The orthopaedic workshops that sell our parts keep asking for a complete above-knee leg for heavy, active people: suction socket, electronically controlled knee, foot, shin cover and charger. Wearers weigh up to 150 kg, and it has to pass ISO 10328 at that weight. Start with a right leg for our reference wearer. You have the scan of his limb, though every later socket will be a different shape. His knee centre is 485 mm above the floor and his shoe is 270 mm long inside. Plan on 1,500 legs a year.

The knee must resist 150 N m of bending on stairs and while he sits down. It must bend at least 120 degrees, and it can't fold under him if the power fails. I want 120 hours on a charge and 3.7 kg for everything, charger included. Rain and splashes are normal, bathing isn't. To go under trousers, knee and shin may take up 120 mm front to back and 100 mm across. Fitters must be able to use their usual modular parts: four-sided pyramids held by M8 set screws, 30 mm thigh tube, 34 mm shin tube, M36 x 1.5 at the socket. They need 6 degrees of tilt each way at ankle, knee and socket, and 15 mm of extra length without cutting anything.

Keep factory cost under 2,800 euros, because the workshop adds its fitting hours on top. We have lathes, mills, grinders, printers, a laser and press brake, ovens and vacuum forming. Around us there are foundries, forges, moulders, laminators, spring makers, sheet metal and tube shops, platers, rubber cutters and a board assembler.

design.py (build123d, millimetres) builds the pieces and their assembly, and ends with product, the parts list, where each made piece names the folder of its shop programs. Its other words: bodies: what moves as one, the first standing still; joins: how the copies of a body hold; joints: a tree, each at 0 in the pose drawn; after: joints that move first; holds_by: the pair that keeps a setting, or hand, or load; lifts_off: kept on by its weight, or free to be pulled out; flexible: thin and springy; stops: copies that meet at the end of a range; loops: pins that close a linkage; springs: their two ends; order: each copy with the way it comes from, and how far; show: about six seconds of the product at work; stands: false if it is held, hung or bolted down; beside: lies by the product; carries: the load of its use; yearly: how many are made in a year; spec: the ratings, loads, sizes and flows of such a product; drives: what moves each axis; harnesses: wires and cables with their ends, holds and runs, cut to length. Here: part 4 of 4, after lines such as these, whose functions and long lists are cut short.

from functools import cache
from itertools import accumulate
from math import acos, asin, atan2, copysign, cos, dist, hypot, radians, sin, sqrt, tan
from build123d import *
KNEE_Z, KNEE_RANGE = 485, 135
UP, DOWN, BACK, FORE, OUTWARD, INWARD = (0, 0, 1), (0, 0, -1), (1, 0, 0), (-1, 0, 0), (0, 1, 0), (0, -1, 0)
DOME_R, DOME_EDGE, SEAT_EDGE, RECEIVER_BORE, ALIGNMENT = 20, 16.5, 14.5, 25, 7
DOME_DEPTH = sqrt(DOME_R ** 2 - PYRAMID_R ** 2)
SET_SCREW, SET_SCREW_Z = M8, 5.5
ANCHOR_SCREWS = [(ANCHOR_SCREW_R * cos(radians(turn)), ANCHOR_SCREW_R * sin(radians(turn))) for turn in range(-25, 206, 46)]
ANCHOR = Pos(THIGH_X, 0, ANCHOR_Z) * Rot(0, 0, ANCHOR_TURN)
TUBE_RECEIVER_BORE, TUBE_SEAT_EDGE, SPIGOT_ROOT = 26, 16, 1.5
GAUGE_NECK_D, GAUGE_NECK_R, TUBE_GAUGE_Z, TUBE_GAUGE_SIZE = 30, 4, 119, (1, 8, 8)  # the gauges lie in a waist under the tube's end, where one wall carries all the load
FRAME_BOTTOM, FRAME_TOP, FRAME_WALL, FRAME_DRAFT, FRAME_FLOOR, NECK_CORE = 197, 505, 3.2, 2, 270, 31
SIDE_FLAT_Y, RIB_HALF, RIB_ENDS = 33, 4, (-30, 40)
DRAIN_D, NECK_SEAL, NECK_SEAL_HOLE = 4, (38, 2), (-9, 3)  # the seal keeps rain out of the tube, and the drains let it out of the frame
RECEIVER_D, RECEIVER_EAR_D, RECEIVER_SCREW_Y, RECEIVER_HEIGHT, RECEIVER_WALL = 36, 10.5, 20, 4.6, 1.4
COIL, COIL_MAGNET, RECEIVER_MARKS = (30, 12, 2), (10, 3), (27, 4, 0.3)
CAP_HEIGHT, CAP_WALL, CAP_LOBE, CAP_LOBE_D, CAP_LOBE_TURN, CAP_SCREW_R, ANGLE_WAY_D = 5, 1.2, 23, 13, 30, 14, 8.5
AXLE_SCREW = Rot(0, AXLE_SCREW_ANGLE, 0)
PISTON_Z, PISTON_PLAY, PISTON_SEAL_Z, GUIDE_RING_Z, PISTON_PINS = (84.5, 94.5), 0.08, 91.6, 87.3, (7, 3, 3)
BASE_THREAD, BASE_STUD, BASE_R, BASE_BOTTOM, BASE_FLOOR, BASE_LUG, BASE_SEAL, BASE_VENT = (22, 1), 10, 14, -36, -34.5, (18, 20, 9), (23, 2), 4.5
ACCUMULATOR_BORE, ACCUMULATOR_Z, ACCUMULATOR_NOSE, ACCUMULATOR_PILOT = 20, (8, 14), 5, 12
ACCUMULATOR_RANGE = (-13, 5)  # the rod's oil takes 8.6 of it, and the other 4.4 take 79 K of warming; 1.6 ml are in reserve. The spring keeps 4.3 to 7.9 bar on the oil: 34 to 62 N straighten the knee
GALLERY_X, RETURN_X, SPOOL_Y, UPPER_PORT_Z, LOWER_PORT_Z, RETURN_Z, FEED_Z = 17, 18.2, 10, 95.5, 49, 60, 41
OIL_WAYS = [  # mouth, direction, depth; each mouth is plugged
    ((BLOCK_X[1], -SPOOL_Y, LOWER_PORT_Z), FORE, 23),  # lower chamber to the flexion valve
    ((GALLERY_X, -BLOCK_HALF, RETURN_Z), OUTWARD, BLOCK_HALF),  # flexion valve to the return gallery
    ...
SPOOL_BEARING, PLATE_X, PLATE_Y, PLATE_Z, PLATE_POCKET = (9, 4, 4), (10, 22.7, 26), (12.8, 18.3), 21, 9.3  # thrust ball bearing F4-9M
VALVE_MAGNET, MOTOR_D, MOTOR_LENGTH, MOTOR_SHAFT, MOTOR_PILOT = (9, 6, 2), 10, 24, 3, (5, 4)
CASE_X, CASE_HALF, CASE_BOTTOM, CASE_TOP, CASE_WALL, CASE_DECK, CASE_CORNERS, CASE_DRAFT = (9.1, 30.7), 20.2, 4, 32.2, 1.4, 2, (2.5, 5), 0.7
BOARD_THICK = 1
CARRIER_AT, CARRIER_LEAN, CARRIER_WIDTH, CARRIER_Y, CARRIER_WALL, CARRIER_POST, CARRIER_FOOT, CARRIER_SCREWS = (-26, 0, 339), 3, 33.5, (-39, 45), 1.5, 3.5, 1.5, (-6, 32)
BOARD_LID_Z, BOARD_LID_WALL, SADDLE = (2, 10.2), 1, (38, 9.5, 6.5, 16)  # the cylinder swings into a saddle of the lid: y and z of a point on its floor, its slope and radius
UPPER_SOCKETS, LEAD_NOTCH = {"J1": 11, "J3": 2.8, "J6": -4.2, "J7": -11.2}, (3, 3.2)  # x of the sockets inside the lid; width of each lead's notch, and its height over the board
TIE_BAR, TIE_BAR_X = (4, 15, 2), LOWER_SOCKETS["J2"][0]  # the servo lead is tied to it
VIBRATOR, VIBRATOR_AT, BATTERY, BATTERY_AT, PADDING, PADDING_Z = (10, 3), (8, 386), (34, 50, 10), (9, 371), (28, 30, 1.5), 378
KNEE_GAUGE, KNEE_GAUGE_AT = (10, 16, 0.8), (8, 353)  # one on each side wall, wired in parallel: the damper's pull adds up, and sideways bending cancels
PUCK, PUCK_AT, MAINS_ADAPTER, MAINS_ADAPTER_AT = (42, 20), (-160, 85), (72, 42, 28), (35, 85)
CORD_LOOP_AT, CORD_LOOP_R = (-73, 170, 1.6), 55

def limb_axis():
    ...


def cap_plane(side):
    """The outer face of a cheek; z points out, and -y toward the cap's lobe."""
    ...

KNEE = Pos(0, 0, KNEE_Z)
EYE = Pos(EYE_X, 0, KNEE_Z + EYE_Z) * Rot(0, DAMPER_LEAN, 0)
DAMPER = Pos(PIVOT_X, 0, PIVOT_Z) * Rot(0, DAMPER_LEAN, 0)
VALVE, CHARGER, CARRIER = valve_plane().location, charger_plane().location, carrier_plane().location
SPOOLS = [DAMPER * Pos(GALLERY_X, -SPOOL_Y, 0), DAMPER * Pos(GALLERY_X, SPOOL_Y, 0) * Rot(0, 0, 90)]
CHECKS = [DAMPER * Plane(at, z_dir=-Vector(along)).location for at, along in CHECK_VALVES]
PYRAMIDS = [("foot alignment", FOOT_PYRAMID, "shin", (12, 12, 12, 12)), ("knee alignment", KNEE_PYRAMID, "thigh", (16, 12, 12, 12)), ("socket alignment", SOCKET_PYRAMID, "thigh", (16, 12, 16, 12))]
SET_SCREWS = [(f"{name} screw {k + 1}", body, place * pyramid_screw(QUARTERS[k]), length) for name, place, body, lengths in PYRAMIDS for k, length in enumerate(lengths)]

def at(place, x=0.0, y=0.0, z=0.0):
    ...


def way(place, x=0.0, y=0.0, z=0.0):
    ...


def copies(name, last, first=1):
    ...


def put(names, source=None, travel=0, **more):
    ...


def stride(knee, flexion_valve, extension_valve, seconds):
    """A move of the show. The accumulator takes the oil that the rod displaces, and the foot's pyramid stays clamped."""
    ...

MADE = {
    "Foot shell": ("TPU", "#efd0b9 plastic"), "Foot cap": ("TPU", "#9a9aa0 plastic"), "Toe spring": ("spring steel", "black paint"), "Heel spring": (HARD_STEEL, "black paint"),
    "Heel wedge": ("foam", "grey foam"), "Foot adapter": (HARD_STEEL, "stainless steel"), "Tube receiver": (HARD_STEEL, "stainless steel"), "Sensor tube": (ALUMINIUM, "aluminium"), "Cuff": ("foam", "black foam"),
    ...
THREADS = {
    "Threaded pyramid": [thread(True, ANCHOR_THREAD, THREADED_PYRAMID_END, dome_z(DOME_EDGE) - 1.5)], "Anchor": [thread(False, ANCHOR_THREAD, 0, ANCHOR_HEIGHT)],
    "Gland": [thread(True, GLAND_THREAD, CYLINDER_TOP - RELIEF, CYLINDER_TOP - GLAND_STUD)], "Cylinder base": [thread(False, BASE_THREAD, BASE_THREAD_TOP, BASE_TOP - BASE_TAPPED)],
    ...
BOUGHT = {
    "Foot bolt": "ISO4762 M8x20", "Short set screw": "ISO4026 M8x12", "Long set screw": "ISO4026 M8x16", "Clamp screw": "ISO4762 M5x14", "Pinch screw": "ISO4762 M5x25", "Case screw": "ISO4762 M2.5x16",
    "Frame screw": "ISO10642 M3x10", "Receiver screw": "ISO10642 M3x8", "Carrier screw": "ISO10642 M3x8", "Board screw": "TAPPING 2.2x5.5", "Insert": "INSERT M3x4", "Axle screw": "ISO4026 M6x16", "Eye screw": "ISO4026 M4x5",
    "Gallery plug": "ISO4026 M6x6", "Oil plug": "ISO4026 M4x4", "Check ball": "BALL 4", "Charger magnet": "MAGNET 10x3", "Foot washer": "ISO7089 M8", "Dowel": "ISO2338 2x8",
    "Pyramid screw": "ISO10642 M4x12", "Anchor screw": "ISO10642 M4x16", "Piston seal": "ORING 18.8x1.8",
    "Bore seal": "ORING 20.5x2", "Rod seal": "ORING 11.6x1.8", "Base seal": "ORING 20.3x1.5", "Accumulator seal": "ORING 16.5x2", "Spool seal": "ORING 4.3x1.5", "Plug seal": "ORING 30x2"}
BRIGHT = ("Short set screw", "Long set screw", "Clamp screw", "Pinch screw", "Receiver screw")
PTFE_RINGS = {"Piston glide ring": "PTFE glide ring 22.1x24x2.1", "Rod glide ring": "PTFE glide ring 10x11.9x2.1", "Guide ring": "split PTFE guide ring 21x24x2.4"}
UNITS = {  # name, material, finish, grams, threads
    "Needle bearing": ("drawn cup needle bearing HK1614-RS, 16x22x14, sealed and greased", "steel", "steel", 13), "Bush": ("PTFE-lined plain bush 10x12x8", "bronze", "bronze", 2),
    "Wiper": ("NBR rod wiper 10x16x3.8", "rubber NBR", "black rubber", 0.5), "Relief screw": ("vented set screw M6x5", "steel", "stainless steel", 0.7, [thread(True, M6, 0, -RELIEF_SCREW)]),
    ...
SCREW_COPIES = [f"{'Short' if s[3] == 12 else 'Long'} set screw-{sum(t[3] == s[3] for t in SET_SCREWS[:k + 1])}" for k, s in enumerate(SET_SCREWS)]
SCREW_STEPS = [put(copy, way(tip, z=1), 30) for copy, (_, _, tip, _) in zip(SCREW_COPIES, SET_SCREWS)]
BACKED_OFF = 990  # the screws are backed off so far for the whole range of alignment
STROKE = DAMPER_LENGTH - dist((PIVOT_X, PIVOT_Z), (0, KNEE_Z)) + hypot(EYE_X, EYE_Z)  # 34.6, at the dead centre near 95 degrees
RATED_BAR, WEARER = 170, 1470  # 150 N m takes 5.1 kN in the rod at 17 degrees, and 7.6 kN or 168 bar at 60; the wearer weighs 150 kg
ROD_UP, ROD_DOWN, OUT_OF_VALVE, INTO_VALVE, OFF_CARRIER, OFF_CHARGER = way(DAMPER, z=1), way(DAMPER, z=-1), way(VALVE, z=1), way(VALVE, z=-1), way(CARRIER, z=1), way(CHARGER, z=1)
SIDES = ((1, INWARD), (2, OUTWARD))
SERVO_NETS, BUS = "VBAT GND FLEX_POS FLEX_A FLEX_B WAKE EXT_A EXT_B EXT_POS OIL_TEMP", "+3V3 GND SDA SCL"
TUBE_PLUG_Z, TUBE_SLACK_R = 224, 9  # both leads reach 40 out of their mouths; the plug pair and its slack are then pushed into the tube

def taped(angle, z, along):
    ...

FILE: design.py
def sealed(ref):
    """Where a lead passes the silicone in its notch of the board's lid."""
    return {"by": "glue", "on": "Board lid-1", "at": at(CARRIER, UPPER_SOCKETS[ref], CARRIER_Y[1] + BOARD_LID_WALL, CARRIER_POST + BOARD_THICK + 1.6), "along": way(CARRIER, y=-1), "after": "@lid"}


def on_board(name, ref, **more):
    return {"board": f"{name} board-1", "ref": ref, **more}


def own_lead(copy, point, out, row, by="lead"):
    return {"on": copy, "by": by, "at": point, "out": out, "row": row, "pitch": 1}


def gauge_tabs(k, side, out):
    """The upper or lower end of a knee gauge."""
    return own_lead(f"Knee gauge-{k}", [KNEE_GAUGE_AT[0], side * (SIDE_FLAT_Y - KNEE_GAUGE[2]), KNEE_GAUGE_AT[1] + out[2] * KNEE_GAUGE[1] / 2], out, BACK)


def tube_plug(out, mate):
    return {"by": "PicoBlade 4", "body": "shin", "at": [0, 0, TUBE_PLUG_Z], "out": out, "row": OUTWARD, "mates": mate, "after": "@knee"}


def lead(name, after, nets, wire, amps, start, *run, end, **cover):
    """A harness from one end to another. The run lists free lengths, points on the way, and holds. Signals carry next to no current."""
    holds = {f"hold {k}": item for k, item in enumerate(run) if isinstance(item, dict)}
    colours = ("red", "black", "white", "yellow", "orange", "grey", "green", "blue", "violet", "brown")
    return {"name": name, "after": after, "ends": {"a": start, "b": end}, "holds": holds,
            "runs": [{"via": ["a", *(f"hold {k}" if isinstance(item, dict) else item for k, item in enumerate(run)), "b"], **cover}],
            "wires": [[net, f"a.{pin}", f"b.{pin}", f"{wire} {colours[pin - 1]}", amps if pin < 3 else 0.005] for pin, net in enumerate(nets.split(), 1)]}


HARNESSES = [
    lead("Battery", "@electronics", "VBAT GND NTC", "AWG28 silicone", 0.7, own_lead("Battery-1", [BATTERY_AT[0] - 10, SIDE_FLAT_Y - 4, BATTERY_AT[1] + BATTERY[1] / 2], UP, OUTWARD),
         20, taped(120, 404, (-1, -0.3, 0)), 32, sealed("J1"), 5, end=on_board("Main", "J1")),
    lead("Angle", "@angle sensor", BUS, "AWG32 PTFE", 0.02, on_board("Angle", "J1", out=INWARD, after="Angle board-1"),
         5, {"by": "glue", "on": "Lead bush-1", "at": at(cap_plane(1).location, 0, -CAP_LOBE, -3), "along": INWARD},
         23, taped(120, 446, DOWN), 45, taped(150, 410, (0, -0.5, -1)), 33, sealed("J3"), 6, end=on_board("Main", "J3"), cover="sleeve"),
    lead("Vibrator", "@electronics", "+3V3 VIB", "AWG32 PTFE", 0.07, own_lead("Vibrator-1", [VIBRATOR_AT[0], VIBRATOR[1] / 2 - SIDE_FLAT_Y, VIBRATOR_AT[1] + VIBRATOR[0] / 2], UP, BACK),
         33, taped(240, 406, (-1, 0.3, 0)), 45, [-25, -10, 400], sealed("J6"), 6, end=on_board("Main", "J6")),
    lead("Knee gauge", "@electronics", "+3V3 GND SG_P SG_N", "AWG32 PTFE", 0.005, gauge_tabs(1, -1, UP), 45, taped(235, 390, (-1, 0.3, 1)), 24, sealed("J7"), 6, end=on_board("Main", "J7")),
    lead("Gauge link", "Knee gauge-2", "+3V3 GND SG_P SG_N", "AWG32 PTFE", 0.005, gauge_tabs(2, 1, DOWN),
         40, taped(50, 348, (0.6, -0.4, 1)), 38, taped(0, 362, INWARD), 38, taped(310, 348, (-0.6, -0.4, -1)), 36, end={**gauge_tabs(1, -1, DOWN), "by": "solder", "out": (0, 0.5, -1)}),
    lead("Coil", "@damper", "COIL_A COIL_B", "AWG28 PTFE", 0.4, own_lead("Charging coil-1", at(CHARGER, x=sum(COIL[:2]) / 4, z=RECEIVER_HEIGHT - RECEIVER_WALL - COIL[2]), way(CHARGER, z=-1), OUTWARD, "solder"),
         57, [25, 19, 286], taped(110, 280, (-1, -0.3, 0)), 34, [-14, 16, 284], end=on_board("Main", "J5", after="Main board-1")),
    lead("Servo", "@damper", SERVO_NETS, "AWG30 silicone", 0.6, on_board("Servo", "J1"), 32, {"tie": "Cylinder base-1", "at": at(DAMPER, 15, -7, -23), "along": ROD_DOWN},
         65, [17, -10, 281], [2, -14, 276], [-15, -8, 279], {"tie": "Board carrier-1", "at": at(CARRIER, TIE_BAR_X, -50, 3.9), "along": way(CARRIER, y=1), "after": "Main board-1"},
         10, end=on_board("Main", "J2", after="Main board-1"), cover="sleeve"),
    *[lead(name, "Servo board-1", f"{net}_1 {net}_2", "AWG32 PTFE", 0.3, own_lead(f"Valve motor-{k + 1}", at(DAMPER, GALLERY_X, side * (SPOOL_Y + MOTOR_D / 2), PLATE_Z - CASE_DECK - MOTOR_LENGTH + 1), (0, side, 0), way(DAMPER, x=1)),
           21, at(DAMPER, GALLERY_X + 2, side * 17.5, CASE_BOTTOM), end=on_board("Servo", f"J{k + 2}", out=(0, side, 0))) for k, (name, net, side) in enumerate((("Flexion motor", "FLEX", -1), ("Extension motor", "EXT", 1)))],
    lead("Tube socket", "@electronics", BUS, "AWG30 silicone", 0.01, on_board("Main", "J4", after="Main board-1"), 35, [-18, 4, 281], {"by": "glue", "on": "Neck seal-1", "at": [NECK_SEAL_HOLE[0], 0, FRAME_FLOOR + 1], "along": DOWN},
         115, *(at(Rot(0, 0, 180 + 90 * k), TUBE_SLACK_R, 0, 261 - 3.5 * k) for k in range(6)), end=tube_plug(UP, "Tube.b")),
    lead("Tube", "Tube board-1", BUS, "AWG30 silicone", 0.01, on_board("Tube", "J1"), 130, *(at(Rot(0, 0, 180 + 90 * k), TUBE_SLACK_R, 0, 188 + 3.5 * k) for k in range(7)), end=tube_plug(DOWN, "Tube socket.b")),
    *[lead(f"{net.title()} gauge", "Tube board-1", f"+3V3 GND {net}_P {net}_N", "AWG32 PTFE", 0.005, own_lead(f"Tube gauge-{k + 1}", [side * (TUBE_RECEIVER_BORE / 2 - 0.9), 0, TUBE_GAUGE_Z + TUBE_GAUGE_SIZE[2]], UP, OUTWARD),
           51, end=on_board("Tube", f"J{k + 2}", out=DOWN)) for k, (net, side) in enumerate((("REAR", 1), ("FRONT", -1)))],
    {"name": "Charger", "runs": [{"via": ["adapter", 432, [-50, 85, 12], [-64, 103, 6], *(at(Pos(*CORD_LOOP_AT) * Rot(0, 0, turn), CORD_LOOP_R) for turn in range(-60, 241, 10)), [-82, 103, 5], [-96, 85, 9], "puck"], "dressed": True}],
     "ends": {"adapter": {"on": "Mains adapter-1", "by": "mould", "at": at(Pos(*MAINS_ADAPTER_AT), -MAINS_ADAPTER[0] / 2 - 22, 0, MAINS_ADAPTER[2] / 2), "out": FORE},
              "puck": {"on": "Charging puck-1", "by": "mould", "at": at(Pos(*PUCK_AT), PUCK[0] / 2 + 16, 0, PUCK[1] / 2), "out": BACK}},
     "cables": [{"kind": "2x0.25 cable", "d": 3, "from": "adapter", "to": "puck", "cores": [["+12V", "1", "1", "red", 0.5], ["0V", "2", "2", "black", 0.5]]}]}]

product = {
    "name": "Above-knee prosthesis with microprocessor knee",
    "yearly": 1500,
    "pieces": {**{name: {"folder": name.lower().replace(" ", "_"), "material": material, "finish": finish, **({"threads": THREADS[name]} if name in THREADS else {})} for name, (material, finish) in MADE.items()},
               **{name: {"bought": size, **({"finish": "stainless steel"} if name in BRIGHT else {})} for name, size in BOUGHT.items()},
               **{name: dict(zip(("bought", "material", "finish", "grams", "threads"), unit)) for name, unit in UNITS.items()},
               **{name: {"bought": size, "material": "PTFE", "finish": "#6b5b45 plastic", "grams": 0.3, "flexible": True} for name, size in PTFE_RINGS.items()}},
    "bodies": {
        "foot": ["Foot shell-1", "Foot cap-1", "Toe spring-1", "Heel spring-1", "Heel wedge-1", "Foot adapter-1", *copies("Foot washer", 2), *copies("Foot bolt", 2)],
        "shin": ["Tube receiver-1", *copies("Tube gauge", 2), "Tube board-1", "Sensor tube-1", "Cuff-1", "Frame-1", "Tube clamp-1", "Clamp screw-1", *copies("Needle bearing", 2), *copies("Thrust washer", 2),
                 "Extension stop-1", "Flexion stop-1", *copies("Pivot cap", 2), *copies("Frame screw", 4), "Angle board-1", "Board carrier-1", *copies("Insert", 2), "Main board-1", *copies("Board screw", 2),
                 "Vibrator-1", "Battery padding-1", "Battery-1", *copies("Knee gauge", 2), "Charging receiver-1", "Charging coil-1", "Charger magnet-1", *copies("Receiver screw", 2), *copies("Trunnion pin", 2),
                 "Board lid-1", "Sound vent-1", *copies("Carrier screw", 2), *copies("Cap gasket", 2), "Lead bush-1", "Neck seal-1", "Cover-1", "Kneeling pad-1", "Closure strip-1", "Closure clip-1"],
        "head": ["Knee head-1", "Knee pyramid-1", *copies("Pyramid screw", 4), "Axle-1", "Axle screw-1", "Magnet holder-1", "Angle magnet-1", *copies("Bush", 2)],
        "cylinder": ["Cylinder-1", "Gland-1", "Bore seal-1", "Bush-5", "Rod seal-1", "Rod glide ring-1", "Wiper-1", "Cylinder base-1", "Timing washer-1", "Base seal-1", *copies("Bush", 4, 3),
                     "Accumulator spring-1", *copies("Check ball", 3), *copies("Check spring", 2), "Relief spring-1", "Relief screw-1", *copies("Dowel", 2),
                     *copies("Gallery plug", 3), *copies("Oil plug", len(OIL_WAYS)), *copies("Spool bearing", 2), "Valve plate-1", *copies("Valve motor", 2), "Servo case-1", "Servo cover-1", "Servo board-1", *copies("Case screw", 4)],
        "rod": ["Piston rod-1", "Piston-1", "Piston seal-1", "Piston glide ring-1", "Guide ring-1", "Rod eye-1", "Eye pin-1", "Eye screw-1"],
        "accumulator": ["Accumulator piston-1", "Accumulator seal-1"],
        **{f"{name} spool": [f"{piece}-{k}" for piece in ("Valve spool", "Spool seal", "Valve magnet", "Motor shaft")] for k, name in ((1, "flexion"), (2, "extension"))},
        "thigh": ["Tube adapter-1", "Clamp adapter-1", "Clamp screw-2"],
        "socket": ["Threaded pyramid-1", "Anchor-1", "Pinch screw-1", "Socket cup-1", "Anchor plate-1", *copies("Anchor screw", len(ANCHOR_SCREWS)), "Outer socket-1", "Inner socket-1", "Socket pad-1",
                   "Valve seat-1", "Valve plug-1", "Plug seal-1", "Valve insert-1", "Valve disc-1", "Valve spring-1"],
        **{screw[0]: [copy] for screw, copy in zip(SET_SCREWS, SCREW_COPIES)}},
    "joins": [
        ["Heel wedge-1", "Heel spring-1", "glue"], ["Foot cap-1", "Foot shell-1", "snap"], ["Foot shell-1", "Heel spring-1", "snap"], ["Tube receiver-1", "Sensor tube-1", "glue"], ["Tube board-1", "Tube receiver-1", "glue"],
        ["Tube clamp-1", "Frame-1", "clamp"], ["Frame-1", "Sensor tube-1", "clamp"], ["Clamp adapter-1", "Tube adapter-1", "clamp"], ["Cuff-1", "Sensor tube-1", "press"],
        *[[piece, "Frame-1", "glue"] for piece in ("Extension stop-1", "Flexion stop-1", "Battery padding-1", *copies("Knee gauge", 2), "Vibrator-1", "Lead bush-1", "Neck seal-1")], ["Battery-1", "Battery padding-1", "glue"],
        ["Angle board-1", "Pivot cap-2", "glue"], ["Charging coil-1", "Charging receiver-1", "glue"], ["Charger magnet-1", "Charging receiver-1", "glue"],
        ["Angle magnet-1", "Magnet holder-1", "glue"], ["Magnet holder-1", "Axle-1", "glue"], ["Board lid-1", "Board carrier-1", "glue"], ["Sound vent-1", "Board lid-1", "glue"], ["Servo cover-1", "Servo case-1", "glue"],
        ["Servo board-1", "Servo case-1", "glue"], ["Servo case-1", "Valve plate-1", "glue"], ["Bush-5", "Gland-1", "press"], ["Wiper-1", "Gland-1", "press"],
        # The inserts are melted in, and the cover's rims spring over the pivot caps without a barb
        *[join for k in (1, 2) for join in (
            [f"Tube gauge-{k}", "Tube receiver-1", "glue"], [f"Needle bearing-{k}", "Frame-1", "press"], [f"Insert-{k}", "Board carrier-1", "press"], [f"Bush-{k}", "Knee head-1", "press"], [f"Dowel-{k}", "Cylinder-1", "glue"],
            [f"Bush-{k + 2}", "Cylinder base-1", "press"], [f"Valve motor-{k}", "Servo case-1", "glue"], [f"Valve magnet-{k}", f"Valve spool-{k}", "glue"], ["Cover-1", f"Pivot cap-{k}", "snap"])],
        ["Socket cup-1", "Outer socket-1", "weld"], ["Socket pad-1", "Outer socket-1", "weld"], ["Valve seat-1", "Inner socket-1", "weld"], ["Valve insert-1", "Valve plug-1", "press"],
        ["Kneeling pad-1", "Cover-1", "glue"], ["Closure strip-1", "Cover-1", "snap"], ["Closure clip-1", "Cover-1", "snap"]],
    "joints": [
        {"name": "knee", "type": "hinge", "on": "shin", "moves": "head", "at": at(KNEE), "axis": OUTWARD, "range": [0, KNEE_RANGE], "holds_by": "load"},  # the hip moves it, and the oil behind the valves brakes and holds it
        {"name": "damper pivot", "type": "hinge", "on": "shin", "moves": "cylinder", "at": at(DAMPER), "axis": OUTWARD, "range": [-18, 1]},
        {"name": "piston", "type": "slide", "on": "cylinder", "moves": "rod", "at": at(DAMPER, z=PISTON_Z[1]), "axis": ROD_UP, "range": [-STROKE - 0.1, 0]},
        # The oil moves the accumulator by a quarter of the piston's stroke
        {"name": "accumulator", "type": "slide", "on": "cylinder", "moves": "accumulator", "at": at(DAMPER, z=ACCUMULATOR_Z[0]), "axis": ROD_UP, "range": list(ACCUMULATOR_RANGE), "holds_by": "load"},
        *[{"name": f"{name} valve", "type": "hinge", "on": "cylinder", "moves": f"{name} spool", "at": at(place, z=LOWER_PORT_Z), "axis": ROD_UP, "range": [0, 90]} for name, place in zip(("flexion", "extension"), SPOOLS)],
        *[{"name": name, "type": "ball", "on": on, "moves": moves, "at": at(place, z=-DOME_DEPTH), "axis": UP, "range": [-ALIGNMENT, ALIGNMENT],
           "after": {screw[0]: BACKED_OFF for screw in SET_SCREWS[4 * k:4 * k + 4]}, "holds_by": [SCREW_COPIES[4 * k], pyramid], "lifts_off": True}  # only while its screws are backed off; tightened, they lock it on the dome
          for k, ((name, place, _, _), (on, moves, pyramid)) in enumerate(zip(PYRAMIDS, (("foot", "shin", "Foot adapter-1"), ("head", "thigh", "Knee pyramid-1"), ("thigh", "socket", "Threaded pyramid-1"))))],
        *[{"name": name, "type": "screw", "on": body, "moves": name, "at": at(tip), "axis": way(tip, z=1), "pitch": SET_SCREW[1], "range": [0, BACKED_OFF]} for name, body, tip, _ in SET_SCREWS]],
    "loops": [{"between": ["rod", "head"], "at": at(EYE), "axis": OUTWARD}],
    "stops": [{"joint": "knee", "at": 0, "between": ["Knee head-1", "Extension stop-1"]}, {"joint": "knee", "at": KNEE_RANGE, "between": ["Knee head-1", "Flexion stop-1"]},
              *[{"joint": "accumulator", "at": end, "between": ["Accumulator piston-1", stop]} for end, stop in zip(ACCUMULATOR_RANGE, ("Cylinder base-1", "Cylinder-1"))]],
    "springs": [{"copy": "Accumulator spring-1", "from": ["cylinder", at(DAMPER, z=BASE_FLOOR)], "to": ["accumulator", at(DAMPER, z=ACCUMULATOR_Z[0])]}],
    "drives": [{"joint": f"{name} valve", "by": [f"Valve motor-{k}", f"Motor shaft-{k}"], "rated": 0.025, "peak": 0.06, "speed": 900} for k, name in ((1, "flexion"), (2, "extension"))],
    "harnesses": HARNESSES,
    "order": [
        {"group": "keel", "steps": [put("Foot adapter-1"), put("Toe spring-1", DOWN, 30), put("Heel spring-1", DOWN, 90), put(copies("Foot washer", 2), OUTWARD, 50),
                                    put(copies("Foot bolt", 2), path=[[0, 0, -22], [0, 60, 0]]), put("Heel wedge-1", OUTWARD, 50)]},
        put("@keel"), put("Foot shell-1", path=[[-5, 0, -10], [-120, 0, -110]]), put("Foot cap-1", UP, 40),  # the shell is stretched over the springs
        {"group": "tube", "steps": [put("Tube receiver-1"), put(copies("Tube gauge", 2), UP, 50), put("Tube board-1", UP, 20), put("Sensor tube-1", UP, 55)]},
        put("@tube", UP, 30), *SCREW_STEPS[:4], put("Cuff-1", UP, 180),
        {"group": "gland", "steps": [put("Gland-1"), put("Bore seal-1", ROD_DOWN, 10), put("Rod seal-1", ROD_UP, 12), put("Rod glide ring-1", ROD_UP, 12), put("Bush-5", ROD_DOWN, 12), put("Wiper-1", ROD_UP, 10)]},
        {"group": "piston", "steps": [put("Piston rod-1"), put("Piston-1", ROD_DOWN, 15), *[put(ring, ROD_DOWN, 12) for ring in ("Piston seal-1", "Piston glide ring-1", "Guide ring-1")],
                                      put("@gland", ROD_UP, 70), put("Rod eye-1", ROD_UP, 15)]},
        {"group": "accumulator piston", "steps": [put("Accumulator piston-1"), put("Accumulator seal-1", ROD_UP, 12)]},
        {"group": "accumulator", "steps": [put("Cylinder base-1"), *[put(f"Bush-{k + 2}", side, 15) for k, side in SIDES], put("Accumulator spring-1", ROD_UP, 60), put("@accumulator piston", ROD_UP, 50)]},
        *[{"group": f"spool {k}", "steps": [put(f"Valve spool-{k}"), put(f"Spool seal-{k}", ROD_UP, 25), put(f"Valve magnet-{k}", ROD_DOWN, 10), put(f"Spool bearing-{k}", ROD_DOWN, 10)]} for k in (1, 2)],
        {"group": "servo unit", "steps": [put("Servo case-1"), put("Valve plate-1", ROD_UP, 15), *[put([f"Valve motor-{k}", f"Motor shaft-{k}"], ROD_DOWN, 35) for k in (1, 2)], put("Servo board-1", ROD_DOWN, 35)]},
        {"group": "damper", "steps": [  # it is filled under vacuum; an M4 screw through the vent holds the accumulator afloat until the last plug is in. That tool and the oil are no pieces
            put("Cylinder-1"), put(copies("Dowel", 2), ROD_DOWN, 20), put("@piston", ROD_UP, 40), *[put(piece, ROD_DOWN, 25) for piece in ("Check ball-3", "Relief spring-1", "Relief screw-1")],
            *[put(f"{piece}-{k + 1}", way(check, z=1), 25) for k, check in enumerate(CHECKS) for piece in ("Check ball", "Check spring", "Gallery plug")], put("Gallery plug-3", ROD_DOWN, 20),
            put("Timing washer-1", ROD_DOWN, 15), put("Base seal-1", ROD_DOWN, 15), put("@accumulator", ROD_DOWN, 15),
            put("@spool 1", ROD_DOWN, 95), put("@spool 2", ROD_DOWN, 95), put("@servo unit", ROD_DOWN, 75), put(copies("Case screw", 4), ROD_DOWN, 75), put("Servo cover-1", ROD_DOWN, 50),
            *[put(f"Oil plug-{k + 1}", way(DAMPER, *-Vector(along)), 10) for k, (_, along, _) in enumerate(OIL_WAYS)]]},
        {"group": "head", "steps": [put("Knee head-1"), *[put(f"Bush-{k}", side, 15) for k, side in SIDES], put("Knee pyramid-1", UP, 20), put(copies("Pyramid screw", 4), UP, 40)]},
        {"group": "electronics", "steps": [put("Board carrier-1"), put(copies("Insert", 2), OFF_CARRIER, 10), put("Main board-1", OFF_CARRIER, 10), put(copies("Board screw", 2), OFF_CARRIER, 15)]},
        {"group": "lid", "steps": [put("Board lid-1"), put("Sound vent-1", way(CARRIER, z=-1), 10)]},
        {"group": "charging receiver", "steps": [put("Charging receiver-1"), put(["Charging coil-1", "Charger magnet-1"], way(CHARGER, z=-1), 10)]},
        {"group": "angle sensor", "steps": [put("Pivot cap-2"), put("Angle board-1", INWARD, 10)]},
        {"group": "axle", "steps": [put("Axle-1"), put("Magnet holder-1", OUTWARD, 10), put("Angle magnet-1", OUTWARD, 10)]},
        {"group": "knee", "steps": [
            put("Frame-1"), *[put(f"Needle bearing-{k}", side, 20) for k, side in SIDES], put("Extension stop-1", UP, 30), put("Flexion stop-1", BACK, 70), put("Neck seal-1", path=[[0, 0, 100], [10, 0, 160]]),
            put(["Knee gauge-1", "Vibrator-1"], path=[[0, 30, 0], [0, 0, 180]]), put(["Knee gauge-2", "Battery padding-1"], path=[[0, -30, 0], [0, 0, 180]]), put("Battery-1", path=[[0, -27, 0], [0, 0, 180]]),
            put("@electronics", path=[[20, 0, 1], [0, 0, 220]]), put(copies("Carrier screw", 2), way(CARRIER, z=-1), 20),
            put("Lead bush-1", OUTWARD, 10), put("Cap gasket-2", OUTWARD, 10), put("@angle sensor", OUTWARD, 10), put(copies("Frame screw", 4, 3), OUTWARD, 20), put("@lid", path=[[20, 0, 1], [0, 0, 220]]),
            put("@damper", path=[[0, 0, 115], [20, 0, 0], [0, 0, 115]]), *[put(f"Trunnion pin-{k}", side, 30) for k, side in SIDES],
            *[put(f"Thrust washer-{k}", path=[[0, -5 * side[1], 0], [0, 0, 40]]) for k, side in SIDES], put("@head", UP, 50),
            put("@axle", INWARD, 75), put("Axle screw-1", way(AXLE_SCREW, z=1), 40), put("Eye pin-1", INWARD, 60), put("Eye screw-1", way(EYE, x=1), 15),
            put("Cap gasket-1", INWARD, 10), put("Pivot cap-1", INWARD, 10), put(copies("Frame screw", 2), INWARD, 20), put("@charging receiver", OFF_CHARGER, 15), put(copies("Receiver screw", 2), OFF_CHARGER, 15), put("Tube clamp-1", DOWN, 25)]},
        put("@knee", UP, 75), put("Clamp screw-1", INWARD, 40),
        put("Tube adapter-1", UP, 25), *SCREW_STEPS[4:8], put("Clamp adapter-1", UP, 30), put("Clamp screw-2", OUTWARD, 35),
        {"group": "valve plug", "steps": [put("Valve plug-1"), put("Valve spring-1", INTO_VALVE, 15), put("Valve disc-1", INTO_VALVE, 10), put("Valve insert-1", INTO_VALVE, 10), put("Plug seal-1", INTO_VALVE, 15)]},
        {"group": "anchor", "steps": [put("Anchor-1"), put("Threaded pyramid-1", DOWN, 20), put("Pinch screw-1", way(ANCHOR, x=1), 40)]},
        {"group": "socket", "steps": [
            put("Outer socket-1"), put("@anchor", path=[[0, 0, 45], list(limb_axis() * 300)]), put("Socket cup-1", limb_axis(), 320), put("Anchor plate-1", limb_axis(), 320), put(copies("Anchor screw", len(ANCHOR_SCREWS)), UP, 320),
            put("Inner socket-1", limb_axis(), 320), put("Valve seat-1", path=[way(VALVE, z=-40), list(limb_axis() * 300)]),
            put("@valve plug", OUT_OF_VALVE, 20), put("Socket pad-1", BACK, 60)]},
        put("@socket", UP, 25), *SCREW_STEPS[8:],
        {"group": "cover", "steps": [put("Cover-1"), put("Kneeling pad-1", BACK, 90)]},
        put("@cover", FORE, 120), put("Closure strip-1", BACK, 40), put("Closure clip-1", BACK, 20), put(["Charging puck-1", "Mains adapter-1"], OUTWARD, 50)],
    "show": [
        stride(17, 50, 0, 0.6), stride(4, 0, 0, 0.5), stride(65, 0, 0, 0.7), stride(0, 0, 50, 0.8), stride(120, 50, 0, 2), stride(0, 0, 0, 1.6)],
    "carries": [{"on": ["Outer socket-1"], "newtons": WEARER}],
    "stands": False,  # it is worn
    "beside": ["Charging puck-1", "Mains adapter-1"],
    "spec": {"grams": 3700, "volts": 3.7, "run_hours": 120,
             "loads": [{"in": "Cylinder-1", "bar": RATED_BAR}, {"joint": "knee", "newton_metres": 150}, {"on": "Toe spring-1", "newtons": WEARER, "way": UP, "at": [-128, 0, 5]}],
             "flows": [{"of": "oil", "bar": RATED_BAR, "in": at(DAMPER, *source), "out": at(DAMPER, *sink), "open": {valve: 0}, "shut": {valve: 90}, "bore": 2} for valve, source, sink in (
                 ("flexion valve", (10, -SPOOL_Y, LOWER_PORT_Z), (GALLERY_X, -SPOOL_Y, RETURN_Z - 3)), ("extension valve", (GALLERY_X, SPOOL_Y, RETURN_Z), (GALLERY_X, SPOOL_Y / 2, LOWER_PORT_Z)))]},
}
